We need a hand-controlled mini quadcopter for the toy range: something children fly in the living room with our four-channel 2.4 GHz handset (30 m of range is what we promise), or with no handset at all. Hold a palm near its nose, tail, either side or underneath and it moves away from the hand. It has to hold its own height while they play. It's a cheap product and we expect to sell 100,000 a year.

Keep it inside 110 x 110 mm and 40 mm tall, and under 45 g, so it does no harm when it hits a lamp or a forehead. It should hover for 5.4 minutes on a charge, use no more than 12 W doing so, and still climb well when the battery is getting low. It charges from our USB lead for single 3.7 V lithium packs, without taking the battery out. We can put any connector you like on the end of that lead. Lights should show from below which side is left and which is right.

It will get rough hands. Someone will press on the middle of its back while it stands on the table, say 20 N, and someone will catch it from above with 10 N on one spot over a rotor. A palm must not reach the blades when that happens. Propellers will still break, so a parent has to be able to change one without tools. The battery is the opposite: as this is a toy, it must only come out with a tool. Indoor, dry use only. How it's made and who makes it is up to you.

**Design reasoning**

**What 5.4 minutes in the air asks for**

The brief fixes the energy first: 12 W for 0.09 h is 1.08 Wh, and at 3.7 V that is 0.29 Ah. A 300 mAh pouch, 7.5 x 17 x 30 mm plus 3.5 mm for its protection board, covers it at 8.4 g. I set a budget of 34 g for the whole aircraft, though my sum of the pieces comes nearer 37 g, so I size the lift for 37.

The 110 mm limit would allow four rotors of about 45 mm. They would need only 0.7 of the ideal hover power of 31.5 mm ones, since that power falls with the diameter. But they turn slowly, and a tiny motor then wants a gear pair and a bearing at each corner. I take the small rotors, pressed straight on the motor shafts, as long as they stay inside 12 W.

I expect such a three-bladed propeller to lift 12 g at 35,000 rpm for 0.59 mN m with the motor's friction, both going with the square of speed. A hover takes 31,500 rpm: 4 x 12 x 0.81 = 38.9 g, less a twentieth lost on the structure in the airstream, is 37 g. The torque is 0.48 mN m.

The motor is a 7 x 16 mm brushed coreless type, rated at 0.7 mN m. The winding matters. One with 46,000 rpm free speed would settle near 32,000 rpm at full throttle, which is 40 g of lift and hardly a climb. The 70,000 rpm winding (19,000 rpm/V, 0.55 ohm) reaches 40,000: 40,000/19,000 V plus 1.55 A x 1.03 ohm, with its share of the wiring and cell, is 3.7 V. That gives 4 x 12 x (40/35)² = 63 g. It also takes 0.77 mN m, a tenth over the motor's rating, so full throttle is for short climbs. Nothing enforces that yet, and a full cell at 4.2 V overloads the motor more: the controller must limit the time, once the can's heating is worked out.

**Rings, feet and a lid for each rotor**

The motors hang below the propellers, so their cups can be the feet and I need no legs. Each cup is 9 mm across and joins a ring of 37 mm outside diameter by three struts. The ring stands 1.55 mm outside the blade tips. Rings, struts, cups and the lower hull are one black PP moulding. Separate ducts would be simpler to mould, but would add four joints in the path from foot to hull.

A 20 N press just ahead of the button lands 7.6 mm behind the centre. Each rear foot then takes 20 x 31.1/47/2 = 6.6 N. I treat the strut that meets the hull as a cantilever on its own. At its worst section, 15 mm from the motor's axis, it is 2.1 wide and 3.7 deep: 6.6 x 15/(2.1 x 3.7²/6) = 21 MPa, against about 30 for PP at yield.

The motor is pushed in past three crush ribs, 0.2 mm tight, onto ledges, and three claws snap over its front face. The ribs stop it turning. One slot in the cup runs out through the rim, so the leads slide in from above with their plug already on.

The cover over the blades cannot be part of the ring: with struts below and spokes above, a 31.5 mm propeller could never get in. So each ring gets a separate PP guard with six spokes rising to a small crown. Its three loops snap under nubs on the ring, and a fingernail lifts them off. The crown clears the propeller hub by 3.3 mm. I estimate that 10 N sinks it by 0.5 mm.

Propellers are nylon, 0.65 mm thick so that they fill, with three crush ribs on the 1 mm shaft. Neighbours turn opposite ways. One pip on blade and strut marks a clockwise place and two pips the other, so a parent can match them.

**Seeing a palm**

Five ranging chips would measure the distance to a hand, but I only need to know that one is near. A 3 mm infrared emitter and a 38 kHz receiver, side by side, do that by reflection. Five pairs look forward, back, left, right and down, and are lit in turn. Light leaking straight across would blind them, so each pair sits in a black silicone sleeve with 1.1 mm of wall between the bores and 0.7 mm behind the emitter.

One flight board carries these, the radio, gyro, barometer and motor stages. Four low-side transistors drive the motors, each with a shunt so that the controller can hold its motor to 2 A. The motor plugs are rated at just that. All four at the limit make 8 A, which suits a 9 A battery connector but is over the cell's 7.5 A continuous rating, so the controller stops everything if a motor stays there for 0.2 s.

The aerial is a bent copper wire with 31 mm above the board, a quarter wave. The power switch sits under a tongue slit out of the ABS canopy, which saves a loose button. Clear SAN lenses carry a red lamp's light out below the left wing and a green one's below the right.

**Where the pouch goes**

Under the board the hull has 4.55 mm of height, and the cell needs 7.5. Above the board it would crowd the aerial, barometer and switch, and the canopy would have to come off to change it. I hang it below in a closed ABS cover with two screws, 4.25 mm clear of the table. Foam pads hold the cell and leave room for a tenth of swelling. Its leads come out through two notches to a connector under the tail, and the charging lead goes on that same plug.

At 100,000 a year every plastic piece earns a steel injection mould. I keep them all to a straight pull: draft on most of the taller walls, claws formed through openings from below, and windows left open to one side.

**Putting it together**

Motors go into the frame first, then the lenses, then the finished board with four of its sleeves dropping into notches in the hull's rim and the fifth through the floor. The canopy closes over it. Two short screws at nose and tail clamp the board between hull and canopy. The motor leads press into a fork under each main strut and plug in from below, where the sockets' mouths stand out of the hull. Propellers and guards follow. The battery cover goes on last, and its two long screws bite into the canopy as well. No cable crosses a moving joint.

To change a motor, the claws are spread and the can is pushed up from below.

**Against the brief**

- Size: 84 x 91 x 33.3 mm, against 110 x 110 x 40. Met.
- Mass: about 37 g by estimate, 3 over my own budget. Met under 45 g, to be weighed.
- Hover: I estimate 2.9 A, so 3.7 x 2.9 = 10.7 W as drawn. Not settled until the rotors are closed to fingers: power rises at least with lift x √lift, so 8% more lift already takes 10.7 x 1.08 x √1.08 = 12 W. 0.3 Ah/2.9 A is 6.2 minutes to empty, so 5.4 minutes uses 87% of the cell. Little to spare; to be tested.
- Climb on a low battery: an estimated 58 g at 3.5 V, 1.6 times the weight before losses on the structure. To be tested.
- 30 m range, height hold and response to a palm: to be tested. The radio must also match the handset's protocol, which the buyer has yet to give.
- Left and right lights: met, with lenses 4 mm out below the hull and 16.5 mm to each side, red left and green right.
- 20 N on the back: on a flat table, with both rear feet sharing the load, the struts hold; the stress in the canopy's roof, only 0.9 mm thick there, has still to be worked out, and the roof tested. On the button itself this is missed: the same push goes into the switch, and I have not covered that. Before the boards are ordered, the switch has to be a type that stands 20 N on its knob, tried under the tongue; it may cost more.
- 10 N over a rotor: the estimate, for a push on the crown, leaves 2.8 mm above the hub; to be tested. The same push midway along one 0.75 mm spoke must be worked out too. A flat palm should stay out, but a small finger can pass between the spokes or come up from below, so keeping a child's hand off the blades is missed. Before release the openings above and below the blades must be closed to a child's finger. That takes lift and adds weight, so hover power, flight time and climb must then be worked out again. The model still has these open guards, and a switch not yet chosen to stand 20 N.
- Propeller change without tools: guards are unhooked with a fingernail and hubs pulled off by hand. The pull is to be tested.
- Battery only with a tool: met, as two screws close its cover.
- Charged in place: the plug outside the hull takes the USB lead, which needs a male BT2.0 end. Open until the buyer says what current the lead gives; it must suit the 300 mAh cell.
- Cost: not costed; pieces, moulds and assembly must be priced before release.

The button is the fussiest fit. Its 0.15 mm gap can close up by 0.35, and the neck then leans on the switch with about 0.2 x 3.3 = 0.7 N of the 1.6 N that trips it. I accept that to save a piece.

design.py (build123d, millimetres) builds the pieces and their assembly, and ends with product, the parts list, where each made piece names the folder of its shop programs. Its other words: bodies: what moves as one, the first standing still; joins: how the copies of a body hold; joints: a tree, each at 0 in the pose drawn; cables: drawn only; order: each copy with the way it comes from, and how far; show: about six seconds of the product at work; yearly: how many are made in a year; spec: the ratings, loads, sizes and flows of such a product; drives: what moves each axis; balances: it walks, flies, swims or balances. Part 1 of 2:

FILE: design.py
"""Hand-controlled mini quadcopter. The nose points to -x, so the aircraft's left side is -y."""

import functools
import math

from build123d import *


DRAFT = 1  # degrees, on all walls but those named below
LEAN = math.tan(math.radians(DRAFT))
UP = (Align.CENTER, Align.CENTER, Align.MIN)
DOWN = (Align.CENTER, Align.CENTER, Align.MAX)

# Rotors
ROTOR_X, ROTOR_Y = 23.5, 27
TWIST = 2  # struts, lugs and spokes are turned this far toward the hull
ROTORS = {  # x, y, direction of the strut that meets the hull, hand (1 is clockwise from above), first blade
    "front left": (-ROTOR_X, -ROTOR_Y, 60 + TWIST, 1, 60),
    "front right": (-ROTOR_X, ROTOR_Y, -60 - TWIST, -1, 26),
    "rear right": (ROTOR_X, ROTOR_Y, -120 + TWIST, 1, 2),
    "rear left": (ROTOR_X, -ROTOR_Y, 120 - TWIST, -1, -5),
}
ROTOR_SPOTS = [rotor[:2] for rotor in ROTORS.values()]

# Coreless motor 7 x 16, wound for 19000 rpm a volt
MOTOR_D, MOTOR_L, MOTOR_NOSE_D = 7, 16, 2.5
SHAFT_D, SHAFT_OUT = 1, 5
MOTOR_Z = 19.4  # the can's front face
MOTOR_WIRE = 0.8

# Frame: rings, struts and cups
SEAM = 21  # underside of the rings, top of the hull, rim of the canopy
RING_R, RING_WALL, RING_H = 18.5, 1.2, 3
BORE_R = RING_R - RING_WALL
RING_TOP = SEAM + RING_H
NUB_W, NUB_OUT = 0.9, 0.85  # three ramps on each ring, under which the guard's loops catch
STRUT_W, MAIN_STRUT_W = 1.6, 2.2
CUP_R, CUP_H, CUP_ROUND = 4.5, 15, 1.6
CUP_BORE, CUP_MOUTH = MOTOR_D + 0.1, MOTOR_D + 0.32  # half a degree of draft, clear of the 7 mm can
RIB_BORE, RIB_R, RIB_TOP = MOTOR_D - 0.2, 0.4, 13  # three round crush ribs hold the can, 0.2 tight at their tops and more below
CUP_FLOOR, LEDGE_R, LEDGE_W, LEDGE_Z = 0.9, 2.7, 1.4, MOTOR_Z - MOTOR_L
CUP_ROOM = [(0, CUP_FLOOR), (CUP_BORE / 2 - 0.03, CUP_FLOOR), (CUP_MOUTH / 2, CUP_H - 0.4)]
CUP_SLOT_W, CUP_SLOT_TOP, CUP_SLOT_IN = 3.2, 9.5, 3.1
CUP_SLIT_AT, CUP_SLIT_W = 1.75, 1.3  # one slot runs on through the rim beside its claw; the leads slide down it, and their plug stays outside
CLAW_W, CLAW_R, CLAW_H, CLAW_Z = 2, MOTOR_D / 2 - 0.7, 1.05, MOTOR_Z + 0.2  # three claws reach 0.3 onto the flat of the can's front face
PIP_D, PIP_H, PIP_AT, PIP_PITCH = 0.7, 0.2, 6.5, 1.7  # one pip on the blades and the main strut of a clockwise rotor, two on the others
STRUT_TOP = [(CUP_R - 0.4, CUP_H), (CUP_R + 0.3, CUP_H), (15, 18), (BORE_R, SEAM)]  # radius, height
STRUT_UNDER = [(RING_R - 0.1, SEAM), (18, 17.4), (17, 16.6), (CUP_R - 0.4, CUP_H - 2.2)]
CLIP_AT, CLIP_L, CLIP_W, CLIP_ROOF, CLIP_Z, CLIP_SLOT = 11.5, 1.8, 2.7, 12.8, 10.5, MOTOR_WIRE - 0.1  # the fork that pinches the motor's leads
MAIN_STRUT_UNDER = [
    (RING_R - 0.1, SEAM), (RING_R - 0.1, 15.2), (CLIP_AT + CLIP_L / 2 + 0.1, 13.6), (CLIP_AT + CLIP_L / 2, CLIP_Z),
    (CLIP_AT - CLIP_L / 2, CLIP_Z), (CLIP_AT - CLIP_L / 2 - 0.1, 13.1), (CUP_R - 0.4, CUP_H - 3.6)]

# Frame: hull
HULL_Z, HULL_WALL, HULL_DRAFT, HULL_ROUND = 14.5, 0.9, 5, 2.5
FLOOR_Z = HULL_Z + HULL_WALL
NOSE_X, NOSE_R, TAIL_X, WING_Y = -24.5, 8.3, 32.2, 24.8
HULL_SIDE = [(NOSE_X, NOSE_R), (-10, WING_Y), (10, WING_Y), (21, 10.2), (27.2, 6.2), (TAIL_X, 4.6)]
WEB_X, WEB_L, WEB_Y, WEB_H = -26.4, 4, 9.3, 2  # a square-ended web ties each front ring to the nose
AIR_L, AIR_W, AIR_Y = 12, 1.2, 7.9  # the barometer breathes through two slots over the cell's rounded edges

# Screws 1.4 and their bosses
SCREW_D, SCREW_HEAD_D, SCREW_HEAD_H = 1.4, 2.7, 1.15
SHORT_SCREW, LONG_SCREW = 5, 8  # each has two diameters of thread or more in its boss
PILOT_D, CLEAR_D, BOSS_D, SEAT_D, SPIGOT_D, COLLAR_D = 1.1, 1.6, 3, 3.2, 3.5, 4.8
BOSS_Z = 16.8  # the two bosses under the wings stand on ledges in the hull's collars
PILOT_TOPS = [26, 26, 31, 27.9]  # wings, nose, tail: each boss is cored up to the roof, so that the paint shows no sink
SEAT_Z = BOSS_Z - HULL_WALL
BELLY_SCREWS = [(0, 12), (0, -12)]
END_SCREWS = [(-17.6, 0), (19.8, 0)]  # these clamp the board between the hull's collars and the canopy's bosses

# Five infrared sets: an emitter and a receiver, both 3 mm round, side by side in one black sleeve
LED_D, EMITTER_L, RECEIVER_L, FLANGE_D, FLANGE_H = 3, 4.3, 5.2, 3.8, 1  # only the receiver has a flange
LEAD_W, LEAD_T, LED_PITCH = 0.4, 0.5, 2.54
SLEEVE_D, SLEEVE_L, SLEEVE_BORE = 4, 6.2, LED_D - 0.1  # both lenses lie 1 mm or more behind the mouth
SLEEVE_BACK, EYE_PITCH = 0.7, 4  # the wall behind the emitter, and from emitter to receiver
END_REACH, SIDE_REACH = 33.8, 26.3  # mouths of the sleeves
LEVEL_EYES = [(0, END_REACH), (90, SIDE_REACH), (180, END_REACH), (270, SIDE_REACH)]  # tail, right, nose, left
RECEIVER_Z = SEAM - EYE_PITCH  # the level receivers look out under the rings
POD_WALL, POD_BACK, LEAD_IN = 0.8, 2.2, 0.3  # the hull bulges under each level sleeve, this far behind its mouth
DOWN_EYE_X = -22.8
LAP_L, RECEIVER_BEND = 1.9, 0.9  # a level emitter's leads lie on the board; its receiver's turn up through it, this far from the edge

# Flight board
BOARD_T = 0.8
BOARD_TOP = SEAM - LEAD_T / 2  # the level emitters' leads lie on it
BOARD_Z = BOARD_TOP - BOARD_T
BOARD_X, BOARD_Y = END_REACH - SLEEVE_L, SIDE_REACH - SLEEVE_L  # the sleeves' backs bear on its edges
BOARD_SIDE = [(-BOARD_X, 5), (-25, 6.7), (-18, 9.2), (-18, BOARD_Y), (18, BOARD_Y), (18, 9.2), (24, 6.7), (BOARD_X, 4.4)]
BOARD_GAP, BOSS_PASS_D = 0.7, 3.5
END_SEAT_Z = BOARD_Z - HULL_WALL
STOP_W, STOP_REACH, STOP_GAP = 1.1, 2.6, 0.1  # ribs over the board take the push of the motors' plugs
BOARD_LED_HOLE, BOARD_RECEIVER_HOLE = 0.9, 0.65
BAROMETER, BAROMETER_SIZE = (-12.5, -5.6), (2.5, 2, 0.95)
PAD_W, PAD_H, PAD_ROUND = 4, 3, 0.5
AERIAL, AERIAL_D, AERIAL_HOLE = (-20.5, 4.6), 0.5, 0.7
AERIAL_RISE, AERIAL_BEND, AERIAL_RUN = 4.5, 3, 23  # 31 mm over the board: a quarter wave at 2.4 GHz
LEAD_OUT = 0.7  # leads stand this far through the board

# A frosted lens under each wing leads its status lamp's light out below the hull, red on the left and green on the right
LAMPS = [(0, 16.5), (0, -16.5)]
LENS_D, LENS_HEAD_D, LENS_OUT, LENS_CUP_D, LENS_CUP_H = 2.4, 3.2, 4, 1.5, 0.8

# Sockets under the board: width, depth, height, pitch, pin, board hole, pins off centre, plug's height outside
MOTOR_SOCKET = (5.9, 4.5, 6, 2, 0.5, 0.75, -0.55, 2)  # JST PH, B2B-PH-K-S
BATTERY_SOCKET = (6.4, 3.2, 6, 3, 1, 1.2, 0, 6)  # BT2.0, with 1 mm bullets
MOTOR_SOCKET_X, MOTOR_SOCKET_Y, BATTERY_SOCKET_X = 5.25, 13.45, 24.2
SOCKET_WALL, SOCKET_FLOOR, WINDOW_PLAY = 0.5, 1.4, 0.3  # every socket's mouth stands out of the hull

# Tactile switch 4.2 x 3.2 x 2.5 (PTS810) at its longest travel
SWITCH_X, SWITCH_L, SWITCH_W, SWITCH_BODY_H, SWITCH_H, SWITCH_KNOB_D, SWITCH_TRAVEL = 16.4, 4.2, 3.2, 1.7, 2.5, 2, 0.25

# Canopy
CANOPY_WALL = 1
CANOPY_GAP = 0.2  # to the rings
SPINE = [  # x, half width at the foot, half width and height of the shoulder, height of the crest, how round the shoulder is
    (-32.7, 1.4, 0.8, 22.1, 22.3, 1),
    (-31.7, 4.4, 2.4, 23.9, 24.5, 1),
    (-29.7, 6.7, 3.7, 25.8, 26.7, 1),
    (-26.7, 8, 4.4, 27.6, 28.7, 1),
    (-23.5, 9.2, 4.8, 29.2, 30.3, 0.9),
    (-18, 12.6, 5.7, 31, 32.1, 0.6),
    (-12, 16.4, 7.1, 31.9, 33.1, 0.15),
    (-5, 14.6, 6.2, 32.3, 33.3, 0),
    (3, 12.1, 5.3, 31.8, 32.6, 0),
    (12, 9.5, 4.5, 30.4, 31, 0),
    (20, 7.5, 4.2, 28.5, 29, 0),
    (25.5, 6.3, 4.2, 26.9, 27.4, 0),
    (29, 5.6, 4.3, 25.6, 26.1, 0),
    (31.2, 4.5, 3.6, 24, 24.4, 0),
    (32.1, 1.5, 1.1, 21.9, 22.2, 0),
]
WING_Z, WING_FALL, WING_ARCH, WING_CORNER = 29.2, 0.18, 80, 1.2  # ridge, slope to the tips, radius fore and aft
WING_SIDE = [(-14, 28), (14, 28), (21, 10.2), (28.2, 5.7), (28.9, 3.4)]
HOOD, HOOD_H = [(30.5, 4.5), (33, 2.7)], 2.9  # x and half width of the deck that tapers over the tail's emitter
BUTTON_X, BUTTON_R, NECK_W, NECK_X = 14.2, 3.3, 3.8, 9.7
SLIT_W = 0.5  # wide enough for a blade of the mould
NECK_T, NECK_FROM, NECK_TO = 0.9, 6, 13.5  # the neck and the roof ahead of it are thinned from below to the least wall that fills
# The tail's boss stands on the board beside the switch, so the gap strays only by -0.35 to +0.2. At the tight end the neck presses
# with 0.7 N of the switch's 1.6 (it gives 3.3 N/mm); at the wide end a click bends it to 32 MPa, three quarters of its yield.
PLUNGER_D, PLUNGER_GAP = 1.6, 0.15

# Guard: a finger of 20 N on the crown sinks it by 1 mm of the 3.3 over the propeller, with 28 MPa
RIM_H, SPOKES, SPOKE_W, SPOKE_H = 1.4, 6, 0.75, 2.2
CROWN_R, CROWN_WALL, CROWN_H, GUARD_H = 5.2, 0.85, 2.4, 7
SPOKE_OVER = [(RING_R - 0.2, RIM_H - 0.1), (16, GUARD_H - 0.5), (CROWN_R - 0.4, GUARD_H - 0.1)]
SPOKE_UNDER = [(BORE_R + 0.1, 0.2), (13.6, GUARD_H - 0.6 - SPOKE_H), (CROWN_R - 0.4, GUARD_H - 0.1 - SPOKE_H)]
LUG_W, LUG_REACH, LUG_ROUND = 2.6, 19.9, 0.9
LUG_PLAY, LUG_BAR = 0.12, 0.9  # each lug hangs down outside the ring as a loop round its nub

# Propeller: z = 0 is the blades' middle plane. At 35000 rpm it lifts 12 g and takes 0.59 mN m with the motor's friction; both go with the speed squared
PROP_Z, PROP_R, BLADES = MOTOR_Z + 3.6, 15.75, 3
HUB_R, HUB_WALL, HUB_H, HUB_BOSS_R, HUB_CAP_R = 3.1, 0.7, 3.6, 1.3, 1.8
HUB_BORE, HUB_FOOT, HUB_TOP = SHAFT_D + 0.2, -2.6, 2.3
HUB_RIB_BORE, HUB_RIB_W = SHAFT_D - 0.07, 0.35  # three crush ribs grip the 1 mm shaft; they let go before the motor's claws do
HUB_STOP, HUB_VENT = MOTOR_Z + SHAFT_OUT - PROP_Z, 0.6  # the shaft's end stops on a shoulder, 0.5 before the hub meets the can
BLADE_T = 0.65  # thick enough for nylon to fill
BLADE = [  # radius, leading edge, trailing edge, blade angle; a pitch of 29
    (2.55, 1.1, 1, 38),
    (4.2, 2.7, 1.7, 36),
    (6.5, 3.6, 2.1, 31),
    (9.5, 3.1, 2.1, 26),
    (12.5, 2.2, 2.1, 20),
    (16, 1, 2, 16),
]
CAMBER, TIP_ROUND = 0.05, 1.5

# Battery 751730 and its bay. The screwed belly cover shuts the pouch in on every side; it is charged in place, by its plug
CELL_T, CELL_W, CELL_L, CELL_BOARD_L, CELL_BOARD_T, CELL_WIRE = 7.5, 17, 30, 3.5, 3.6, 1.2
PACK_L = CELL_L + CELL_BOARD_L
CELL_X, CELL_Z = -18.8, HULL_Z - CELL_T
CUSHION_L, CUSHION_W, CUSHION_T = 11, 6, 2.5  # two foam pads under the cell hold it to the hull and yield if it swells by a tenth; a third takes a knock at its end
CUSHION_ROOM, CUSHION_PITCH = 0.7 * CUSHION_T, 16
BAY_FRONT, BAY_REAR, BAY_Z, BAY_W, BAY_WALL = CELL_X, CELL_X + PACK_L + CUSHION_ROOM, CELL_Z - CUSHION_ROOM, CELL_W + 1, 1
CELL_LEAD_Y, CELL_LEAD_Z, NOTCH_W, NOTCH_H = 6.9, HULL_Z - CELL_BOARD_T / 2, 1.7, 4.1  # the leads leave through two notches in the rim
FIN_T, FIN_TIP, FIN_FOOT = 1.1, DOWN_EYE_X - SLEEVE_D / 2 - 0.2, DOWN_EYE_X + 0.8  # a fin hides the lit side of the bay's front from the receiver that looks down
FIN_TOP = BOARD_Z - SLEEVE_L - 0.15
EAR_D = 4.2
VENT_L, VENT_W, VENT_Y, VENT_PITCH = 12, 2.4, 5.6, 15


def both_sides(side):
    """An outline from its +y half."""
    return [*side, *[(x, -y) for x, y in reversed(side)]][::-1]


def turned(profile):
    """A solid of revolution about Z from (radius, height) corners; a third number rounds that corner."""
    with BuildPart() as solid:
        with BuildSketch(Plane.XZ) as section:
            with BuildLine():
                Polyline(*[corner[:2] for corner in profile], close=True)
            make_face()
            for r, z, radius in (corner for corner in profile if len(corner) == 3):
                fillet(section.vertices().sort_by_distance((r, z, 0))[0], radius)
        revolve(axis=Axis.Z)
    return solid.part


def even(rows, count, columns):
    """Rows at even steps along smooth curves through the given ones; the steps are measured in those columns."""
    steps = [math.hypot(*(b[i] - a[i] for i in columns)) for a, b in zip(rows, rows[1:])]
    rates = [[(v - u) / h for u, v in zip(a, b)] for a, b, h in zip(rows, rows[1:], steps)]
    slopes = [rates[0], *([(p * k + q * h) / (h + k) for p, q in zip(a, b)] for a, b, h, k in zip(rates, rates[1:], steps, steps[1:])), rates[-1]]
    out = []
    for i in range(count):
        s, k = i * sum(steps) / (count - 1), 0
        while k < len(steps) - 1 and s > steps[k]:
            s, k = s - steps[k], k + 1
        t, h = s / steps[k], steps[k]
        out.append([(1 + 2 * t) * (1 - t) ** 2 * a + t * (1 - t) ** 2 * h * p + t * t * (3 - 2 * t) * b + t * t * (t - 1) * h * q for a, b, p, q in zip(rows[k], rows[k + 1], slopes[k], slopes[k + 1])])
    return out


def rotor_places():
    """Each rotor's axis on the floor, with x along the strut that meets the hull."""
    return [Location((x, y, 0), strut) for x, y, strut, *_ in ROTORS.values()]


def saddles():
    """The four half-round seats in the canopy's rim that close over the level sleeves."""
    with BuildPart() as bores:
        for turn, reach in LEVEL_EYES:
            with BuildSketch(Plane.YZ.rotated((0, 0, turn)).offset(reach + 1)):
                with Locations((0, SEAM)):
                    Circle(SLEEVE_D / 2)
            extrude(amount=-SLEEVE_L)
    return bores.part


def notches():
    """The four notches in the hull's rim, with a lead-in, that the level sleeves drop into."""
    r = SLEEVE_D / 2
    side = [(r, RECEIVER_Z), (r + EYE_PITCH * LEAN, SEAM - LEAD_IN), (r + LEAD_IN, SEAM)]
    with BuildPart() as seats:
        for turn, reach in LEVEL_EYES:
            with BuildSketch(Plane.YZ.rotated((0, 0, turn)).offset(reach + 1)):
                with BuildLine():
                    Polyline(*side, *[(-y, z) for y, z in reversed(side)])
                    ThreePointArc((-r, RECEIVER_Z), (0, RECEIVER_Z - r), (r, RECEIVER_Z))
                make_face()
            extrude(amount=-SLEEVE_L - 1 - WINDOW_PLAY)
    return seats.part


def hull_body(inset):
    """The hull's outside, or with an inset the room in it. The rings' bores scallop its sides."""
    depth, lean = SEAM - HULL_Z - inset, math.tan(math.radians(2 * DRAFT))
    with BuildPart() as hull:
        with BuildSketch(Plane.XY.offset(SEAM)) as plan:
            Polygon(*both_sides(HULL_SIDE), align=None)
            with Locations((NOSE_X, 0)):
                Circle(NOSE_R)
            fillet([v for v in plan.vertices() if abs(v.Y) > 1], HULL_ROUND + 1)
            if inset:
                offset(amount=-inset)
        extrude(amount=-depth, taper=HULL_DRAFT)
        fillet(hull.edges().group_by(Axis.Z)[0], HULL_ROUND - inset)
        r, low, flare = (RING_R, FLOOR_Z, 0.6) if inset else (BORE_R, HULL_Z, 1.5)
        foot = r + (SEAM - low) * lean
        with Locations(*ROTOR_SPOTS):
            add(turned([(0, SEAM + 1), (0, low - 1), (foot + flare, low - 1), (foot + flare, low), (foot, low + flare), (r, SEAM), (r, SEAM + 1)]), mode=Mode.SUBTRACT)
    return hull.part


def strut(width, under):
    """One strut along +x, from the cup to the ring."""
    with BuildPart() as bar:
        with BuildSketch(Plane.XZ):
            Polygon(*(STRUT_TOP + under)[::-1], align=None)
        extrude(amount=width, both=True)
        with BuildSketch(Plane.XY.offset(SEAM)):
            Rectangle(3 * RING_R, width + 0.1)
        extrude(amount=-SEAM, taper=DRAFT, mode=Mode.INTERSECT)
    return bar.part


def cup_room():
    """The motor's seat: a bore with a lead-in, three crush ribs, and three ledges that leave room for the leads under the can."""
    rib = turned([(0, CUP_FLOOR), (RIB_R + (RIB_TOP - CUP_FLOOR) * LEAN * 0.55, CUP_FLOOR), (RIB_R, RIB_TOP), (0, RIB_TOP + 2)])
    with BuildPart() as room:
        add(turned([*CUP_ROOM, (CUP_MOUTH / 2 + 0.12, CUP_H), (0, CUP_H)]))
        with BuildSketch(Plane.XY.offset(CUP_FLOOR)):
            with PolarLocations(CUP_R, 3):
                Rectangle(2 * (CUP_R - LEDGE_R), LEDGE_W)
        extrude(amount=LEDGE_Z - CUP_FLOOR, taper=2 * DRAFT, mode=Mode.SUBTRACT)
        with PolarLocations(RIB_BORE / 2 + RIB_R, 3):
            add(rib, mode=Mode.SUBTRACT)
    return room.part


def sector(profile, width):
    """The part of a turned profile that lies along +x, so wide at the floor and narrowing upward."""
    with BuildPart() as part:
        with BuildSketch():
            Rectangle(2 * CUP_R, width, align=(Align.MIN, Align.CENTER))
        extrude(amount=SEAM + 1, taper=DRAFT / 2)
        add(turned(profile), mode=Mode.INTERSECT)
    return part.part


def claw():
    """A finger on the cup's rim, backed by a rib down to its slot. To change a motor, the three are spread and the can is pushed from below."""
    inner, top = CUP_MOUTH / 2 - 0.04, CLAW_Z + CLAW_H
    return sector([(inner, CUP_SLOT_TOP), (CUP_R + 0.1, CUP_SLOT_TOP), (CUP_R + 0.15, CUP_H), (CUP_R - 0.05, top), (inner, top), (CLAW_R, CLAW_Z + 0.2), (CLAW_R, CLAW_Z), (inner, CLAW_Z)], CLAW_W + 0.3)


def claw_way():
    """The opening from the cup's floor up to a claw, for the steel that forms its underside and for a pin that pushes the motor out."""
    return sector([(2, 0), (CUP_MOUTH / 2 + 0.16, 0), (CUP_MOUTH / 2 - 0.02, CLAW_Z), (2.2, CLAW_Z)], CLAW_W + 0.3)


def pips(hand):
    """Radii of the pips that match a propeller to its place."""
    return [PIP_AT + k * PIP_PITCH for k in range(1 if hand > 0 else 2)]


@functools.cache
def duct(hand):
    """A ring with its three nubs, three struts and the motor's cup, which is also the foot. The slit for the leads faces the wing."""
    lean = RING_H * LEAN
    with BuildPart() as part:
        with BuildSketch(Plane.XY.offset(SEAM)):  # the fork stands a little proud of its strut's sides
            with Locations((CLIP_AT, 0)):
                Rectangle(CLIP_L + 0.6, 2 * CLIP_W)
        extrude(amount=-SEAM, taper=DRAFT / 2)
        add(strut(CLIP_W, MAIN_STRUT_UNDER), mode=Mode.INTERSECT)
        add(strut(MAIN_STRUT_W, MAIN_STRUT_UNDER))
        add(turned([(BORE_R, SEAM), (RING_R, SEAM), (RING_R - lean, RING_TOP), (BORE_R + lean, RING_TOP)]))
        for turn in (60, 180, 300):
            with BuildSketch(Plane.XZ.rotated((0, 0, turn))):
                Polygon((RING_R - 0.3, SEAM), (RING_R + NUB_OUT, SEAM), (RING_R + NUB_OUT, SEAM + 0.6), (RING_R - 0.3, RING_TOP), align=None)
            extrude(amount=NUB_W / 2, both=True)
        (r0, z0), (r1, z1) = STRUT_TOP[1:3]
        with Locations(*[(r, 0, z0 + (z1 - z0) * (r - r0) / (r1 - r0)) for r in pips(hand)]):
            Cylinder(PIP_D / 2, 3 * PIP_H)
        with BuildSketch(Plane.YZ.offset(CLIP_AT)):  # the two leads lie one above the other in a plain drafted slot with a flared mouth
            half = CLIP_SLOT / 2
            side = [(half + 0.15, CLIP_Z - 0.1), (half + (CLIP_ROOF - CLIP_Z) * LEAN / 2, CLIP_Z + 0.4), (half, CLIP_ROOF)]
            Polygon(*side, *[(-y, z) for y, z in reversed(side)], align=None)
        extrude(amount=CLIP_L / 2 + 0.4, both=True, mode=Mode.SUBTRACT)
        with PolarLocations(0, 2, 120, 240):
            add(strut(STRUT_W, STRUT_UNDER))
        add(turned([(0, 0), (CUP_R - CUP_H * LEAN * 0.6, 0, CUP_ROUND), (CUP_R, CUP_H), (0, CUP_H)]))
        add(cup_room(), mode=Mode.SUBTRACT)
        with PolarLocations(0, 3, 60):
            add(claw())
            add(claw_way(), mode=Mode.SUBTRACT)
        # three slots let the cup spring and cool the can
        for turn in (60, 180, 300):
            with BuildSketch(Plane.YZ.rotated((0, 0, turn)).offset(CUP_SLOT_IN)) as slot:
                Trapezoid(CUP_SLOT_W + 0.2, CUP_SLOT_TOP, 90 - DRAFT, align=(Align.CENTER, Align.MIN))
                fillet(slot.vertices().group_by(Axis.Y)[-1], 1)
            extrude(amount=2, mode=Mode.SUBTRACT)
        with BuildSketch(Plane.YZ.rotated((0, 0, -hand * 60)).offset(CUP_SLOT_IN - 0.6)):
            with Locations((hand * CUP_SLIT_AT, 0)):
                Trapezoid(CUP_SLIT_W, CUP_H, 90 - DRAFT / 2, align=(Align.CENTER, Align.MIN))
            with Locations((hand * CUP_SLIT_AT / 2, CUP_SLOT_TOP)):
                Rectangle(CUP_SLIT_AT, CUP_SLIT_W, align=(Align.CENTER, Align.MAX))
        extrude(amount=2.6, mode=Mode.SUBTRACT)
    return part.part


def socket_places():
    """The four motor sockets, in the order of ROTORS, then the battery's: on the board's underside, looking down."""
    motors = [Location((math.copysign(MOTOR_SOCKET_X, x), math.copysign(MOTOR_SOCKET_Y, y), BOARD_Z), -90 if y > 0 else 90) for x, y in ROTOR_SPOTS]
    return [*motors, Location((BATTERY_SOCKET_X, 0, BOARD_Z), -90)]


def socket_pins(size, place):
    """Where a socket's two pins pass the board: plus, then minus."""
    pitch, off = size[3], size[6]
    return [tuple((place * Pos(side * pitch / 2, off)).position)[:2] for side in (-1, 1)]


def make_frame():
    with BuildPart() as frame:
        add(hull_body(0))
        for turn, reach in LEVEL_EYES:  # pods under the sleeves
            with BuildSketch(Plane.YZ.rotated((0, 0, turn)).offset(reach - POD_BACK)):
                with Locations((0, RECEIVER_Z)):
                    Circle(SLEEVE_D / 2 + POD_WALL)
            extrude(amount=POD_BACK - SLEEVE_L - HULL_WALL)
        with BuildSketch(Plane.XY.offset(SEAM)):
            with Locations((WEB_X, 0)):
                Rectangle(WEB_L, 2 * WEB_Y, align=(Align.MIN, Align.CENTER))
        extrude(amount=-WEB_H, taper=DRAFT)
        add(hull_body(HULL_WALL), mode=Mode.SUBTRACT)
        for place, (*_, hand, _) in zip(rotor_places(), ROTORS.values()):
            add(place * duct(hand))
        add(notches(), mode=Mode.SUBTRACT)
        # openings in the floor for the sockets, the barometer's air, the lenses and the sleeve that looks down
        with BuildSketch(Plane.XY.offset(HULL_Z)):
            for size, place in zip([MOTOR_SOCKET] * 4 + [BATTERY_SOCKET], socket_places()):
                with Locations(Location((place.position.X, place.position.Y), place.orientation.Z)):
                    RectangleRounded(size[0] + 2 * WINDOW_PLAY, size[1] + 2 * WINDOW_PLAY, WINDOW_PLAY)
            with GridLocations(0, 2 * AIR_Y, 1, 2):
                SlotOverall(AIR_L, AIR_W)
        extrude(amount=2 * HULL_WALL, mode=Mode.SUBTRACT)
        with BuildSketch(Plane.XY.offset(FLOOR_Z - LEAD_IN)) as holes:
            with Locations(*LAMPS):
                Circle(LENS_D / 2 + 0.1)
            with Locations((DOWN_EYE_X, 0)):
                SlotCenterToCenter(EYE_PITCH, SLEEVE_D + 2 * WINDOW_PLAY, 90)
        extrude(holes.sketch, amount=LEAD_IN, taper=-35, mode=Mode.SUBTRACT)
        extrude(holes.sketch, amount=-HULL_WALL, mode=Mode.SUBTRACT)
        # under the wings each screw clamps a ledge between the canopy's boss and the belly cover's spigot; these collars centre the bosses and bear the board
        ledge, socket_r = [(CLEAR_D / 2, SEAT_Z), (CLEAR_D / 2, BOSS_Z)], SPIGOT_D / 2 + 0.1
        with Locations(*BELLY_SCREWS):
            add(turned([(0, HULL_Z), (COLLAR_D / 2 + 0.2, HULL_Z), (COLLAR_D / 2, BOARD_Z), (0, BOARD_Z)]))
            mouth = [(SEAT_D / 2, BOSS_Z), (SEAT_D / 2 + 0.06, BOARD_Z - 0.3), (SEAT_D / 2 + 0.2, BOARD_Z), (0, BOARD_Z)]
            add(turned([(0, HULL_Z), (socket_r, HULL_Z), (socket_r, SEAT_Z), *ledge, *mouth]), mode=Mode.SUBTRACT)
        # at nose and tail the board lies on two collars with the screws' heads sunk in them; the tail's bears it under the switch and beside the battery's socket
        with Locations(*END_SCREWS):
            add(turned([(0, HULL_Z), (COLLAR_D / 2, HULL_Z), (COLLAR_D / 2 - 0.1, BOARD_Z), (0, BOARD_Z)]))
            add(turned([(0, HULL_Z), (SEAT_D / 2, HULL_Z), (SEAT_D / 2 - 0.08, END_SEAT_Z), (CLEAR_D / 2, END_SEAT_Z), (CLEAR_D / 2, BOARD_Z), (0, BOARD_Z)]), mode=Mode.SUBTRACT)
    return frame.part


def spine_body(inset):
    """The canopy's spine from nose to tail, or with an inset the room in it: a crown between two flanks."""
    low, rows = SEAM - 0.3 - inset / 2, even(SPINE, 30, (0, 2, 4))
    with BuildPart() as spine:
        for k, (x, foot, wide, high, crest, blend) in enumerate(rows):
            before, after = rows[max(k - 1, 0)], rows[min(k + 1, len(rows) - 1)]
            rise = math.atan2(after[4] - before[4], after[0] - before[0])
            step = inset * math.cos(rise)
            foot -= step * math.hypot(1, (foot - wide) / (high - SEAM))
            wide, high, crest = wide - 0.75 * step, high - 0.9 * step, crest - step
            run = 0.85 * (foot - wide)
            knee = Vector(wide + run, high - run * math.tan(2 * math.atan2(crest - high, wide)))
            middle = Vector(wide + foot, high + low) / 2
            with BuildSketch(Plane.YZ.offset(x + inset * math.sin(rise))):
                with BuildLine():
                    Bezier((foot, low), middle + (knee - middle) * blend, (wide, high))
                    mirror(about=Plane.YZ)
                    Bezier((wide, high), (0, 2 * crest - high), (-wide, high))
                    Line((-foot, low), (foot, low))
                make_face()
        loft()
    return spine.part


def wing_body(inset):
    """Both wings: they fall toward their tips and arch fore and aft."""
    ridge, span = WING_Z - inset * 1.05, WING_Y + 0.25
    axis = Axis((0, 0, WING_Z - WING_ARCH), (0, 1, 0))
    with BuildPart() as wings:
        with BuildSketch(Plane.YZ) as section:
            Polygon((span, HULL_Z), (span, ridge - span * WING_FALL), (0, ridge), (-span, ridge - span * WING_FALL), (-span, HULL_Z), align=None)
            fillet(section.vertices().group_by(Axis.Y)[1], 1.5)
        revolve(section.sketch.rotate(axis, -25), axis, 50)
        with BuildSketch(Plane.XY.offset(SEAM - 1)):
            Polygon(*both_sides(WING_SIDE), align=None)
            if inset:
                offset(amount=-inset, kind=Kind.INTERSECTION)
        extrude(amount=WING_Z - SEAM + 2, taper=2 * DRAFT, mode=Mode.INTERSECT)
    return wings.part


@functools.cache
def canopy_body(inset):
    """Spine and wings, trimmed to the space between the rings."""
    with BuildPart() as body:
        add(spine_body(inset))
        add(wing_body(inset))
        with BuildSketch(Plane.XY.offset(SEAM)) as plan:
            Rectangle(2 * END_REACH + 2, 2 * (WING_Y - inset * 1.1))
            with Locations(*ROTOR_SPOTS):
                Circle(RING_R + CANOPY_GAP + inset * 1.1, mode=Mode.SUBTRACT)
            fillet([v for v in plan.vertices() if abs(v.X) < ROTOR_X], max(WING_CORNER - inset, 0.4))
        extrude(amount=14, taper=DRAFT, mode=Mode.INTERSECT)
    return body.part


def button_slit():
    """The keyhole slit that leaves the button hanging on its neck."""
    with BuildPart() as slit:
        with BuildSketch(Plane.XY.offset(WING_Z)):
            for grow, mode in ((SLIT_W, Mode.ADD), (0, Mode.SUBTRACT)):
                with Locations((BUTTON_X, 0)):
                    Circle(BUTTON_R + grow, mode=mode)
                with Locations((NECK_X, 0)):
                    Rectangle(BUTTON_X - NECK_X, NECK_W + 2 * grow, align=(Align.MIN, Align.CENTER), mode=mode)
        extrude(amount=3, both=True)
    return slit.part


def bosses():
    """Under the canopy: four screw bosses, the ribs that stop the board, and the button's plunger, all running up into the roof."""
    with BuildPart() as posts:
        with BuildSketch(Plane.XY.offset(BOARD_TOP + STOP_GAP)):
            with Locations(*BELLY_SCREWS):
                Rectangle(2 * STOP_REACH, STOP_W)
        extrude(amount=12, taper=-DRAFT / 2)
        for (x, y), foot, top in zip(BELLY_SCREWS + END_SCREWS, [BOSS_Z] * 2 + [BOARD_TOP] * 2, PILOT_TOPS):
            pilot = top - foot
            with Locations(Location((x, y, foot), 180)):
                add(turned([(0, 0), (BOSS_D / 2 - 0.15, 0), (BOSS_D / 2, 0.3), (BOSS_D / 2 + 0.2, 20), (0, 20)]))
                add(turned([(0, 0), (PILOT_D / 2 + 0.15, 0), (PILOT_D / 2, 0.3), (PILOT_D / 2 - pilot * LEAN / 2, pilot), (0, pilot)]), mode=Mode.SUBTRACT)
        with Locations((SWITCH_X, 0, BOARD_TOP + SWITCH_H + PLUNGER_GAP)):
            Cone(PLUNGER_D / 2, PLUNGER_D / 2 + 0.12, 12, align=UP)
    return posts.part


def canopy_room():
    with BuildPart() as room:
        with Locations((NECK_FROM, 0, WING_Z - 2)):  # the relief under the button's neck
            Box(NECK_TO - NECK_FROM, NECK_W + SLIT_W, 5, align=(Align.MIN, Align.CENTER, Align.MIN))
        add(spine_body(NECK_T), mode=Mode.INTERSECT)
        add(canopy_body(CANOPY_WALL))
        add(bosses(), mode=Mode.SUBTRACT)
    return room.part


def canopy_skin():
    """The canopy's outside, with the hood over the tail's emitter."""
    with BuildPart() as skin:
        add(canopy_body(0))
        for x, half in HOOD:
            with BuildSketch(Plane.YZ.offset(x)):
                with Locations((0, SEAM)):
                    Ellipse(half, HOOD_H)
                    Rectangle(3 * half, 2 * HOOD_H, align=(Align.CENTER, Align.MAX), mode=Mode.SUBTRACT)
        loft()
    return skin.part


def make_canopy():
    with BuildPart() as canopy:
        add(bosses())
        split(bisect_by=Plane.XY.offset(SEAM), keep=Keep.BOTTOM)
        add(canopy_skin())
        add(canopy_room(), mode=Mode.SUBTRACT)
        add(saddles(), mode=Mode.SUBTRACT)
        add(button_slit(), mode=Mode.SUBTRACT)
    return canopy.part


def lug_window():
    """The opening in one of the guard's loops, along +x; the nub stands in it."""
    with BuildPart() as window:
        with BuildSketch(Plane.YZ.offset(RING_R - 0.05)):
            with Locations((0, -RING_H - LUG_PLAY)):
                Trapezoid(NUB_W + 2 * LUG_PLAY, RING_H + RIM_H + 1, 90 + DRAFT / 2, align=(Align.CENTER, Align.MIN))
        extrude(amount=2)
    return window.part


def lug():
    """One loop, along +x. It rides over the nub's ramp as the rim twists; a pull draws it tighter, and a fingernail lifts it off."""
    with BuildPart() as loop:
        with BuildSketch() as plan:
            with Locations((LUG_REACH, 0)):
                Rectangle(LUG_REACH - RING_R + 0.5, LUG_W, align=(Align.MAX, Align.CENTER))
            fillet(plan.vertices().group_by(Axis.X)[-1], LUG_ROUND)
        extrude(plan.sketch, amount=RIM_H)
        extrude(split(plan.sketch, Plane.YZ.offset(RING_R + LUG_PLAY), mode=Mode.PRIVATE), amount=-RING_H - LUG_PLAY - LUG_BAR, taper=DRAFT / 2)
        add(lug_window(), mode=Mode.SUBTRACT)
    return loop.part


def make_guard():
    with BuildPart() as guard:
        with BuildSketch():
            Circle(RING_R - 0.05)
            Circle(BORE_R + 0.05, mode=Mode.SUBTRACT)
        extrude(amount=RIM_H)
        with PolarLocations(0, 3, 60):
            add(lug())
        add(turned([(CROWN_R - CROWN_WALL, GUARD_H - CROWN_H), (CROWN_R, GUARD_H - CROWN_H), (CROWN_R, GUARD_H), (CROWN_R - CROWN_WALL, GUARD_H, 0.3)]))
        for k in range(SPOKES):
            with BuildSketch(Plane.XZ.rotated((0, 0, (k + 0.5) * 360 / SPOKES))):
                with BuildLine():
                    Bezier(*SPOKE_OVER)
                    Bezier(*SPOKE_UNDER)
                    Line(SPOKE_OVER[0], SPOKE_UNDER[0])
                    Line(SPOKE_OVER[-1], SPOKE_UNDER[-1])
                make_face()
            extrude(amount=SPOKE_W / 2, both=True)
    return guard.part


def camber_line(row, hand):
    """Leading edge, crown and trailing edge of the blade's middle line at one radius, as (y, z)."""
    _, lead, trail, attack = row
    half = (lead + trail) / 2
    rise = half * math.tan(math.radians(attack))
    return [(-hand * lead, rise), (hand * (half - lead), 2 * half * CAMBER), (hand * trail, -rise)]


def propeller(hand):
    """Hand 1 turns clockwise from above and blows down."""
    with BuildPart() as blade:
        for row in even(BLADE, 9, (0,)):
            line, t = camber_line(row, hand), BLADE_T / math.cos(math.radians(row[3])) / 2
            over, under = ([(y, z + side * t * share) for (y, z), share in zip(line, (0.8, 1.1, 0.8))] for side in (1, -1))
            with BuildSketch(Plane.YZ.offset(row[0])):
                with BuildLine():
                    Spline(*over)
                    Line(over[-1], under[-1])
                    Spline(*under[::-1])
                    Line(under[0], over[0])
                make_face()
        loft()
        with BuildSketch() as plan:  # rounds the tip's corners
            with Locations((0, camber_line(BLADE[-1], hand)[1][0])):
                Polygon(*both_sides([(0, 9), (PROP_R - 4, 5), (PROP_R, 1.2)]), align=None)
            fillet(plan.vertices().group_by(Axis.X)[-1], TIP_ROUND)
        extrude(amount=HUB_H, both=True, mode=Mode.INTERSECT)
        with Locations(*[(r, *camber_line(BLADE[2], hand)[1]) for r in pips(hand)]):
            Cylinder(PIP_D / 2, BLADE_T / 2 + 2 * PIP_H, align=UP)
    with BuildPart() as prop:
        top = HUB_H / 2
        add(turned([(0, -top), (HUB_R, -top), (HUB_R, top, 0.7), (HUB_CAP_R, top), (HUB_CAP_R, HUB_TOP, 0.3), (0, HUB_TOP)]))
        with PolarLocations(0, BLADES):
            add(blade.part)
        add(turned([(0, -top), (HUB_R - HUB_WALL, -top), (HUB_R - HUB_WALL - 0.05, top - HUB_WALL, 0.3), (0, top - HUB_WALL)]), mode=Mode.SUBTRACT)
        add(turned([(0, HUB_FOOT), (HUB_BOSS_R - 0.07, HUB_FOOT), (HUB_BOSS_R, top - HUB_WALL), (0, top - HUB_WALL)]))
        add(turned([(0, HUB_FOOT), (HUB_BORE / 2 + 0.1, HUB_FOOT), (HUB_BORE / 2, HUB_FOOT + 0.2), (HUB_BORE / 2, HUB_STOP),
                    (HUB_VENT / 2, HUB_STOP), (HUB_VENT / 2, HUB_TOP), (0, HUB_TOP)]), mode=Mode.SUBTRACT)
        for k in range(BLADES):
            with BuildSketch(Plane.XZ.rotated((0, 0, k * 360 / BLADES))):
                Polygon((HUB_BORE / 2 + 0.05, HUB_FOOT + 0.2), (HUB_BORE / 2 + 0.05, HUB_STOP), (HUB_RIB_BORE / 2, HUB_STOP), (HUB_RIB_BORE / 2, HUB_FOOT + 0.6), align=None)
            extrude(amount=HUB_RIB_W / 2, both=True)
    return prop.part


def make_propeller_cw():
    return propeller(1)


def make_propeller_ccw():
    return propeller(-1)


def bay_body(inset):
    """The battery bay's outside, or with an inset the room in it; open at the top."""
    wall = BAY_WALL - inset
    with BuildPart() as bay:
        with BuildSketch(Plane.XY.offset(BAY_Z - wall)):
            with Locations((BAY_FRONT - wall, 0)):
                RectangleRounded(BAY_REAR - BAY_FRONT + 2 * wall, BAY_W + 2 * wall, 1 + wall, align=(Align.MIN, Align.CENTER))
        extrude(amount=HULL_Z - BAY_Z + wall, taper=-DRAFT)
        fillet(bay.edges().group_by(Axis.Z)[0], 0.8 + wall)
    return bay.part


def lead_notches():
    """Two round-bottomed notches in the bay's rear wall."""
    with BuildPart() as cuts:
        with BuildSketch(Plane.YZ.offset(BAY_REAR - 0.2)) as section:
            with Locations((CELL_LEAD_Y, HULL_Z - NOTCH_H), (-CELL_LEAD_Y, HULL_Z - NOTCH_H)):
                Trapezoid(NOTCH_W + 0.2, NOTCH_H, 90 + 2 * DRAFT, align=(Align.CENTER, Align.MIN))
            fillet(section.vertices().group_by(Axis.Y)[0], CELL_WIRE / 2)
        extrude(amount=2 * BAY_WALL)
    return cuts.part


def make_belly_cover():
    with BuildPart() as cover:
        add(bay_body(0))
        with BuildSketch(Plane.XY.offset(HULL_Z)):
            for x, y in BELLY_SCREWS:
                SlotCenterPoint((x * 0.8, y * 0.8), (x, y), EAR_D)
        extrude(amount=-BAY_WALL)
        for tip, z, thick in ((FIN_FOOT, BAY_Z, FIN_T - 0.2), (FIN_TIP, FIN_TOP, FIN_T)):
            with BuildSketch(Plane.XY.offset(z)):
                with Locations((tip, 0)):
                    Rectangle(BAY_FRONT - BAY_WALL / 2 - tip, thick, align=(Align.MIN, Align.CENTER))
        loft()
        add(bay_body(BAY_WALL), mode=Mode.SUBTRACT)
        add(lead_notches(), mode=Mode.SUBTRACT)
        with Locations(*BELLY_SCREWS):
            add(turned([(0, HULL_Z), (SPIGOT_D / 2, HULL_Z), (SPIGOT_D / 2, SEAT_Z - 0.3), (SPIGOT_D / 2 - 0.1, SEAT_Z), (0, SEAT_Z)]))
            with Locations((0, 0, SEAT_Z)):
                Cylinder(CLEAR_D / 2, SEAT_Z - HULL_Z + BAY_WALL, align=DOWN, mode=Mode.SUBTRACT)
        with BuildSketch(Plane.XY.offset(BAY_Z)):
            with Locations(((BAY_FRONT + BAY_REAR) / 2, 0)), GridLocations(VENT_PITCH, 2 * VENT_Y, 2, 2):
                SlotOverall(VENT_L, VENT_W)
        extrude(amount=-BAY_WALL, mode=Mode.SUBTRACT)
    return cover.part


def make_battery_pad():
    with BuildPart() as pad:
        with BuildSketch():
            RectangleRounded(CUSHION_L, CUSHION_W, PAD_ROUND)
        extrude(amount=CUSHION_T)
    return pad.part


def eye_places():
    """The backs of the five sleeves, on their emitters' axes: tail, right, nose, left, down."""
    level = [Rot(0, 0, turn) * Location(Plane.YZ.offset(reach - SLEEVE_L)) * Pos(0, SEAM) for turn, reach in LEVEL_EYES]
    return [*level, Pos(DOWN_EYE_X, -EYE_PITCH / 2, BOARD_Z) * Rot(180, 0, 0)]


def eye_leads():
    """Where each emitter's two leads and each receiver's three meet the board, in the order of the sleeves."""
    def row(place, count, pitch, y, z):
        return [tuple((place * Pos((k - (count - 1) / 2) * pitch, y, z)).position)[:2] for k in range(count)]

    *level, down = eye_places()
    emitters = [*[row(place, 2, LED_PITCH, 0, -LAP_L * 2 / 3) for place in level], row(down, 2, LED_PITCH, 0, 0)]
    receivers = [*[row(place, 3, LED_PITCH, 0, -RECEIVER_BEND) for place in level], row(down, 3, LED_PITCH / 2, -EYE_PITCH, 0)]
    return emitters, receivers


def board_outline():
    with BuildSketch() as outline:
        Polygon(*both_sides(BOARD_SIDE), align=None)
        with Locations(*ROTOR_SPOTS):
            Circle(RING_R + BOARD_GAP, mode=Mode.SUBTRACT)
        with Locations(*BELLY_SCREWS):
            Circle(BOSS_PASS_D / 2, mode=Mode.SUBTRACT)
    return outline.sketch


def make_flight_board():
    emitters, receivers = eye_leads()
    *motors, battery = socket_places()
    with BuildPart() as board:
        extrude(board_outline(), amount=BOARD_T, dir=(0, 0, 1))
        for spots, d in ((END_SCREWS, CLEAR_D), (emitters[-1], BOARD_LED_HOLE), (sum(receivers, []), BOARD_RECEIVER_HOLE),
                         ([pin for place in motors for pin in socket_pins(MOTOR_SOCKET, place)], MOTOR_SOCKET[5]),
                         (socket_pins(BATTERY_SOCKET, battery), BATTERY_SOCKET[5]), ([AERIAL], AERIAL_HOLE)):
            with Locations(*spots):
                Hole(d / 2)
    return board.part


def make_sleeve():
    """Two bores with lead-ins. The emitter's is shut behind it, tight on its leads; the receiver goes into the other from the back, up to its flange."""
    r = SLEEVE_BORE / 2
    with BuildPart() as sleeve:
        with BuildSketch():
            with Locations((0, -EYE_PITCH / 2)):
                SlotCenterToCenter(EYE_PITCH, SLEEVE_D, 90)
        extrude(amount=SLEEVE_L)
        add(turned([(0, SLEEVE_BACK), (r, SLEEVE_BACK), (r, SLEEVE_L - LEAD_IN), (r + 0.1, SLEEVE_L), (0, SLEEVE_L)]), mode=Mode.SUBTRACT)
        with GridLocations(LED_PITCH, 0, 2, 1):
            Box(LEAD_W, LEAD_T, SLEEVE_BACK, align=UP, mode=Mode.SUBTRACT)
        with Locations((0, -EYE_PITCH)):
            add(turned([(0, FLANGE_H), (r + 0.1, FLANGE_H), (r, FLANGE_H + LEAD_IN), (r, SLEEVE_L), (0, SLEEVE_L)]), mode=Mode.SUBTRACT)
            Box(2 * SLEEVE_D, FLANGE_D + 0.1, FLANGE_H, align=UP, mode=Mode.SUBTRACT)
            Box(2 * SLEEVE_D, SLEEVE_D, FLANGE_H, align=(Align.CENTER, Align.MAX, Align.MIN), mode=Mode.SUBTRACT)
    return sleeve.part


def make_lamp_lens():
    """Its shoulder, z = 0, lies on the hull's floor; its cup closes round the lamp under the board."""
    top, tip = BOARD_Z - FLOOR_Z - STOP_GAP, -HULL_WALL - LENS_OUT
    with BuildPart() as lens:
        add(turned([(0, tip), (LENS_D / 2 + tip * LEAN, tip, LENS_D / 2 - 0.2), (LENS_D / 2, 0), (LENS_HEAD_D / 2, 0), (LENS_HEAD_D / 2 - top * LEAN * 0.6, top), (0, top)]))
        with Locations((0, 0, top)):
            Hole(LENS_CUP_D / 2, LENS_CUP_H)
    return lens.part


def make_aerial():
    level = AERIAL_RISE + AERIAL_BEND
    with BuildPart() as aerial:
        with BuildLine(Plane.XZ):
            FilletPolyline((0, 0), (0, level), (AERIAL_BEND + AERIAL_RUN, level), radius=AERIAL_BEND)
        with BuildSketch():
            Circle(AERIAL_D / 2)
        sweep()
    return aerial.part


def make_barometer_pad():
    with BuildPart() as pad:
        with BuildSketch():
            RectangleRounded(PAD_W, PAD_W, PAD_ROUND)
        extrude(amount=PAD_H)
    return pad.part


# Bought parts


def make_motor_can():
    with BuildPart() as can:
        Cylinder(MOTOR_D / 2, MOTOR_L, align=DOWN)
        fillet(can.edges().group_by(Axis.Z)[-1], 0.4)
        Cylinder(MOTOR_NOSE_D / 2, 0.5, align=UP)
        with Locations((0, 0, -MOTOR_L)):
            Cylinder(MOTOR_D / 2 - 0.5, 0.8, mode=Mode.SUBTRACT)  # the brush cap lies inside the rim
        with PolarLocations(MOTOR_D * 0.3, 3, 90):
            Hole(0.35, 0.6)
        with Locations((0, 0, 0.5)):
            Hole(SHAFT_D / 2 + 0.03, MOTOR_L - 1.5)
    return can.part


def make_motor_shaft():
    with BuildPart() as shaft:
        with Locations((0, 0, SHAFT_OUT)):
            Cylinder(SHAFT_D / 2, SHAFT_OUT + MOTOR_L - 3, align=DOWN)
        chamfer(shaft.edges().group_by(Axis.Z)[-1], 0.1)
    return shaft.part


def emitter(lead_length):
    """A flangeless 3 mm body on z = 0 that looks up, with its two leads in a row along x."""
    with BuildPart() as body:
        Cylinder(LED_D / 2, EMITTER_L, align=UP)
        fillet(body.edges().group_by(Axis.Z)[-1], LED_D / 2 - 0.1)
        with GridLocations(LED_PITCH, 0, 2, 1):
            Box(LEAD_W, LEAD_T, lead_length, align=DOWN)
    return body.part


def make_level_emitter():
    return emitter(SLEEVE_BACK + LAP_L)


def make_down_emitter():
    return emitter(SLEEVE_BACK + BOARD_T + LEAD_OUT)


def receiver(lead_length):
    """A 3 mm body with its flange on z = 0 that looks up, with its three leads in a row along x."""
    with BuildPart() as body:
        Cylinder(FLANGE_D / 2, FLANGE_H, align=UP)
        Cylinder(LED_D / 2, RECEIVER_L, align=UP)
        fillet(body.edges().group_by(Axis.Z)[-1], LED_D / 2 - 0.1)
        with GridLocations(LED_PITCH / 2, 0, 3, 1):
            Box(LEAD_W, LEAD_W, lead_length, align=DOWN)
    return body.part


def make_receiver():
    """Bought with its leads formed: turned up and spread to 2.54. The outer two stop under the board at their kinks."""
    half, under, end = LEAD_W / 2, BOARD_Z - RECEIVER_Z, BOARD_TOP + LEAD_OUT - RECEIVER_Z
    with BuildPart() as body:
        add(receiver(RECEIVER_BEND + half))
        with BuildSketch(Plane.XY.offset(-RECEIVER_BEND)):
            for k in (-1, 0, 1):
                run = [(k * LED_PITCH / 2, 0), (k * LED_PITCH / 2, 0.8), (k * LED_PITCH, under - 0.1), (k * LED_PITCH, end)]
                Polygon(*[(x + half, y) for x, y in run], *[(x - half, y) for x, y in reversed(run)], align=None)
        extrude(amount=half, both=True)
    return body.part


def make_down_receiver():
    return receiver(BOARD_T + LEAD_OUT)


def make_motor_socket():
    """A shrouded header that hangs from z = 0, with a key slot in its -y wall."""
    width, depth, height, pitch, pin, _, off, _ = MOTOR_SOCKET
    with BuildPart() as header:
        Box(width, depth, height, align=DOWN)
        with Locations((0, 0, -height)):
            Box(width - 2 * SOCKET_WALL, depth - 2 * SOCKET_WALL, height - SOCKET_FLOOR, align=UP, mode=Mode.SUBTRACT)
            with Locations((0, -depth / 2)):
                Box(pitch, 2 * SOCKET_WALL, height - SOCKET_FLOOR, align=UP, mode=Mode.SUBTRACT)
        with Locations((0, off, BOARD_T + LEAD_OUT)), GridLocations(pitch, 0, 2, 1):
            Cylinder(pin / 2, height + BOARD_T - 0.3, align=DOWN)
    return header.part


def make_motor_plug():
    """The keyed crimp housing, as it sits in its socket."""
    width, depth, height, pitch, pin, _, off, out = MOTOR_SOCKET
    with BuildPart() as housing:
        with Locations((0, 0, -SOCKET_FLOOR)):
            Box(width - 2 * SOCKET_WALL, depth - 2 * SOCKET_WALL, height - SOCKET_FLOOR + out, align=DOWN)
            with Locations((0, SOCKET_WALL - depth / 2)):
                Box(pitch - 0.2, SOCKET_WALL, height - SOCKET_FLOOR + out, align=DOWN)
            with Locations((0, off)), GridLocations(pitch, 0, 2, 1):
                Cylinder(pin / 2, height - SOCKET_FLOOR - 0.5, align=DOWN, mode=Mode.SUBTRACT)
        with Locations((0, 0, -height - out)):
            Box(width, depth - 2 * SOCKET_WALL, 0.7, align=UP)  # the grip
    return housing.part


def bullet_outline(inset):
    """The section of the battery's connectors: round at the minus end and nearly square at the plus end, so that they mate one way only."""
    width, depth = (size - 2 * inset for size in BATTERY_SOCKET[:2])
    with BuildSketch() as outline:
        Rectangle(width, depth)
        fillet(outline.vertices().group_by(Axis.X)[-1], depth / 2 - 0.1)
        fillet(outline.vertices().group_by(Axis.X)[0], 0.8 - inset)
    return outline.sketch

def make_battery_socket():
    """Two bullets in a rounded sheath that hangs from z = 0; their solder tails pass the board."""
    _, _, height, pitch, pin, *_ = BATTERY_SOCKET
    with BuildPart() as male:
        extrude(bullet_outline(0), amount=-height)
        extrude(Pos(0, 0, -height) * bullet_outline(SOCKET_WALL), amount=height - 2 * SOCKET_FLOOR, mode=Mode.SUBTRACT)
        with Locations((0, 0, BOARD_T + LEAD_OUT)), GridLocations(pitch, 0, 2, 1):
            Cylinder(pin / 2, height + BOARD_T, align=DOWN)
    return male.part


def make_battery_plug():
    """Its nose, with two sprung tubes, sits in the sheath; its ribbed grip covers the solder cups and stands clear of the hull."""
    _, _, height, pitch, pin, _, _, out = BATTERY_SOCKET
    with BuildPart() as female:
        extrude(Pos(0, 0, -height) * bullet_outline(SOCKET_WALL), amount=height - 2 * SOCKET_FLOOR)
        with Locations((0, 0, -2 * SOCKET_FLOOR)), GridLocations(pitch, 0, 2, 1):
            Cylinder(pin / 2, height - 2 * SOCKET_FLOOR, align=DOWN, mode=Mode.SUBTRACT)
        extrude(Pos(0, 0, -height) * bullet_outline(0.2), amount=-out)
        for k in range(4):
            extrude(Pos(0, 0, -height - k * (out - 0.9) / 3) * bullet_outline(0), amount=-0.9)
    return female.part


def make_barometer():
    with BuildPart() as sensor:
        Box(*BAROMETER_SIZE, align=UP)
        with Locations((0.6, 0.4, BAROMETER_SIZE[2])):
            Hole(0.15, 0.3)  # the vent
    return sensor.part


def make_switch_body():
    with BuildPart() as body:
        Box(SWITCH_W, SWITCH_L, SWITCH_BODY_H, align=UP)
        with GridLocations(2.15, SWITCH_L, 2, 2):
            Box(0.55, 0.4, 0.6, align=UP)
        with Locations((0, 0, SWITCH_BODY_H)):
            Hole(SWITCH_KNOB_D / 2 + 0.05, 0.8 + SWITCH_TRAVEL)
    return body.part


def make_switch_knob():
    with BuildPart() as knob:
        with Locations((0, 0, SWITCH_H)):
            Cylinder(SWITCH_KNOB_D / 2, SWITCH_H - SWITCH_BODY_H + 0.8, align=DOWN)
        chamfer(knob.edges().group_by(Axis.Z)[-1], 0.15)
    return knob.part


def make_battery():
    with BuildPart() as battery:
        Box(PACK_L, CELL_W, CELL_T, align=(Align.MIN, Align.CENTER, Align.MIN))
        fillet(battery.edges().filter_by(Axis.X), 2)
        fillet(battery.faces().sort_by(Axis.X)[0].edges(), 0.9)
        # the protection board lies under tape behind the cell, over this step
        with Locations((PACK_L, 0, 0)):
            Box(2 * CELL_BOARD_L, CELL_W, 2 * (CELL_T - CELL_BOARD_T), mode=Mode.SUBTRACT)
    return battery.part


def screw(length):
    """Pan head tapping screw; the head bears on z = 0."""
    r, head = SCREW_D / 2, SCREW_HEAD_D / 2
    with BuildPart() as part:
        add(turned([(0, -length), (0.15, -length), (r, 1.1 - length), (r, 0), (head, 0), (head, SCREW_HEAD_H, 0.55), (0, SCREW_HEAD_H)]))
        with Locations((0, 0, SCREW_HEAD_H)):
            Box(1.5, 0.35, 1.2, mode=Mode.SUBTRACT)
            Box(0.35, 1.5, 1.2, mode=Mode.SUBTRACT)
    return part.part


def make_short_screw():
    return screw(SHORT_SCREW)


def make_long_screw():
    return screw(LONG_SCREW)


PROP_PLACES = [Location((x, y, PROP_Z), blade) for x, y, _, _, blade in ROTORS.values()]

if __name__ == "__main__":
    can, shaft, guard, cw, ccw = make_motor_can(), make_motor_shaft(), make_guard(), make_propeller_cw(), make_propeller_ccw()
    level_emitter, level_receiver, sleeve, lens, cushion = make_level_emitter(), make_receiver(), make_sleeve(), make_lamp_lens(), make_battery_pad()
    motor_socket, motor_plug, short_screw, long_screw = make_motor_socket(), make_motor_plug(), make_short_screw(), make_long_screw()
    *level_eyes, down_eye = eye_places()
    *motor_sockets, battery_socket = socket_places()
    assembly = Compound(children=[
        Location() * make_frame(),  # Frame-1
        Location() * make_canopy(),  # Canopy-1
        Location() * make_belly_cover(),  # Belly cover-1
        *[place * Pos(0, 0, RING_TOP) * guard for place in rotor_places()],  # Guard
        PROP_PLACES[0] * cw,  # Grey propeller CW-1
        PROP_PLACES[1] * ccw,  # Grey propeller CCW-1
        PROP_PLACES[2] * cw,  # Black propeller CW-1
        PROP_PLACES[3] * ccw,  # Black propeller CCW-1
        *[place * Pos(0, 0, MOTOR_Z) * can for place in rotor_places()],  # Motor can
        *[place * Pos(0, 0, MOTOR_Z) * shaft for place in rotor_places()],  # Motor shaft
        Pos(0, 0, BOARD_Z) * make_flight_board(),  # Flight board-1
        *[place * Pos(0, 0, SLEEVE_BACK) * level_emitter for place in level_eyes],  # Level emitter
        down_eye * Pos(0, 0, SLEEVE_BACK) * make_down_emitter(),  # Down emitter-1
        *[place * sleeve for place in eye_places()],  # Emitter sleeve
        *[place * Pos(0, -EYE_PITCH) * level_receiver for place in level_eyes],  # Infrared receiver
        down_eye * Pos(0, -EYE_PITCH) * make_down_receiver(),  # Down receiver-1
        *[Pos(x, y, FLOOR_Z) * lens for x, y in LAMPS],  # Lamp lens
        *[place * motor_socket for place in motor_sockets],  # Motor socket
        *[place * motor_plug for place in motor_sockets],  # Motor plug
        battery_socket * make_battery_socket(),  # Battery socket-1
        battery_socket * make_battery_plug(),  # Battery plug-1
        Pos(SWITCH_X, 0, BOARD_TOP) * make_switch_body(),  # Power switch body-1
        Pos(SWITCH_X, 0, BOARD_TOP) * make_switch_knob(),  # Power switch knob-1
        Pos(*AERIAL, BOARD_Z - 0.5) * make_aerial(),  # Aerial-1
        Pos(*BAROMETER, BOARD_TOP) * make_barometer(),  # Barometer-1
        Pos(*BAROMETER, BOARD_TOP + BAROMETER_SIZE[2]) * make_barometer_pad(),  # Barometer pad-1
        Pos(CELL_X, 0, CELL_Z) * make_battery(),  # Battery-1
        *[Pos(CELL_X + (CELL_L + side * CUSHION_PITCH) / 2, 0, BAY_Z) * cushion for side in (-1, 1)],  # Battery pad
        Pos(BAY_REAR, 0, BAY_Z) * Rot(0, DRAFT - 90, 0) * Pos(HULL_Z - BAY_Z - CUSHION_W / 2 - 0.2, 0) * Rot(0, 0, 90) * cushion,  # Battery pad-3
        *[Pos(x, y, END_SEAT_Z) * Rot(180, 0, 0) * short_screw for x, y in END_SCREWS],  # Short screw
        *[Pos(x, y, HULL_Z - BAY_WALL) * Rot(180, 0, 0) * long_screw for x, y in BELLY_SCREWS],  # Long screw
    ])


def motor_leads(name, socket_place):
    """A motor's two leads: out through a slot of its cup, through the fork under the main strut, on under the hull and into its plug."""
    x, y, main, hand, _ = ROTORS[name]
    way = -hand  # the slot on the side of the wing

    def at(r, turn, z, aside=0):
        return list((Location((x, y, 0), main + way * turn) * Pos(r, way * aside, z)).position)

    def outward(turn, rise=0):
        return [u - v for u, v in zip(at(1, turn, rise), at(0, turn, 0))]

    leads, mouth, bend = [], BOARD_Z - MOTOR_SOCKET[2] - MOTOR_SOCKET[7], 3.1 * MOTOR_WIRE
    pins = socket_pins(MOTOR_SOCKET, socket_place)
    for (px, py), colour in zip(pins, ("red", "blue") if hand > 0 else ("white", "black")):  # red and white are plus
        side = 1 if abs(py) < MOTOR_SOCKET_Y else -1
        level, low = CLIP_ROOF - MOTOR_WIRE * (1.05 + side * 0.5), mouth - bend - MOTOR_WIRE / 2
        through = [
            ["frame", at(0, 60, LEDGE_Z + 0.4, side * MOTOR_D / 5), BELOW], ["frame", at(bend, 60, LEDGE_Z + 0.4 - bend, side), outward(60)], ["frame", at(2 * bend, 60, LEDGE_Z + 0.4, side * 0.6), ABOVE],
            ["frame", at(5.8 + side * 0.3, 38, 8.4 - side * 0.7, side * 0.4)], ["frame", at(CLIP_AT - CLIP_L / 2, 0, level), outward(0)], ["frame", at(CLIP_AT + CLIP_L / 2, 0, level), outward(0)],
            ["frame", at(RING_R - 0.7 - bend, 0, level - 0.5), outward(0, -0.25)], ["frame", at(RING_R - 0.7, 0, level - 1.5, 2.1), outward(80, -0.35)],
            ["frame", [px + math.copysign(mouth - low, x), py, low], [-x, 0, 0]], ["frame", [px, py, mouth], ABOVE],
        ]
        leads.append({"d": MOTOR_WIRE, "finish": f"{colour} plastic", "through": through})
    return leads
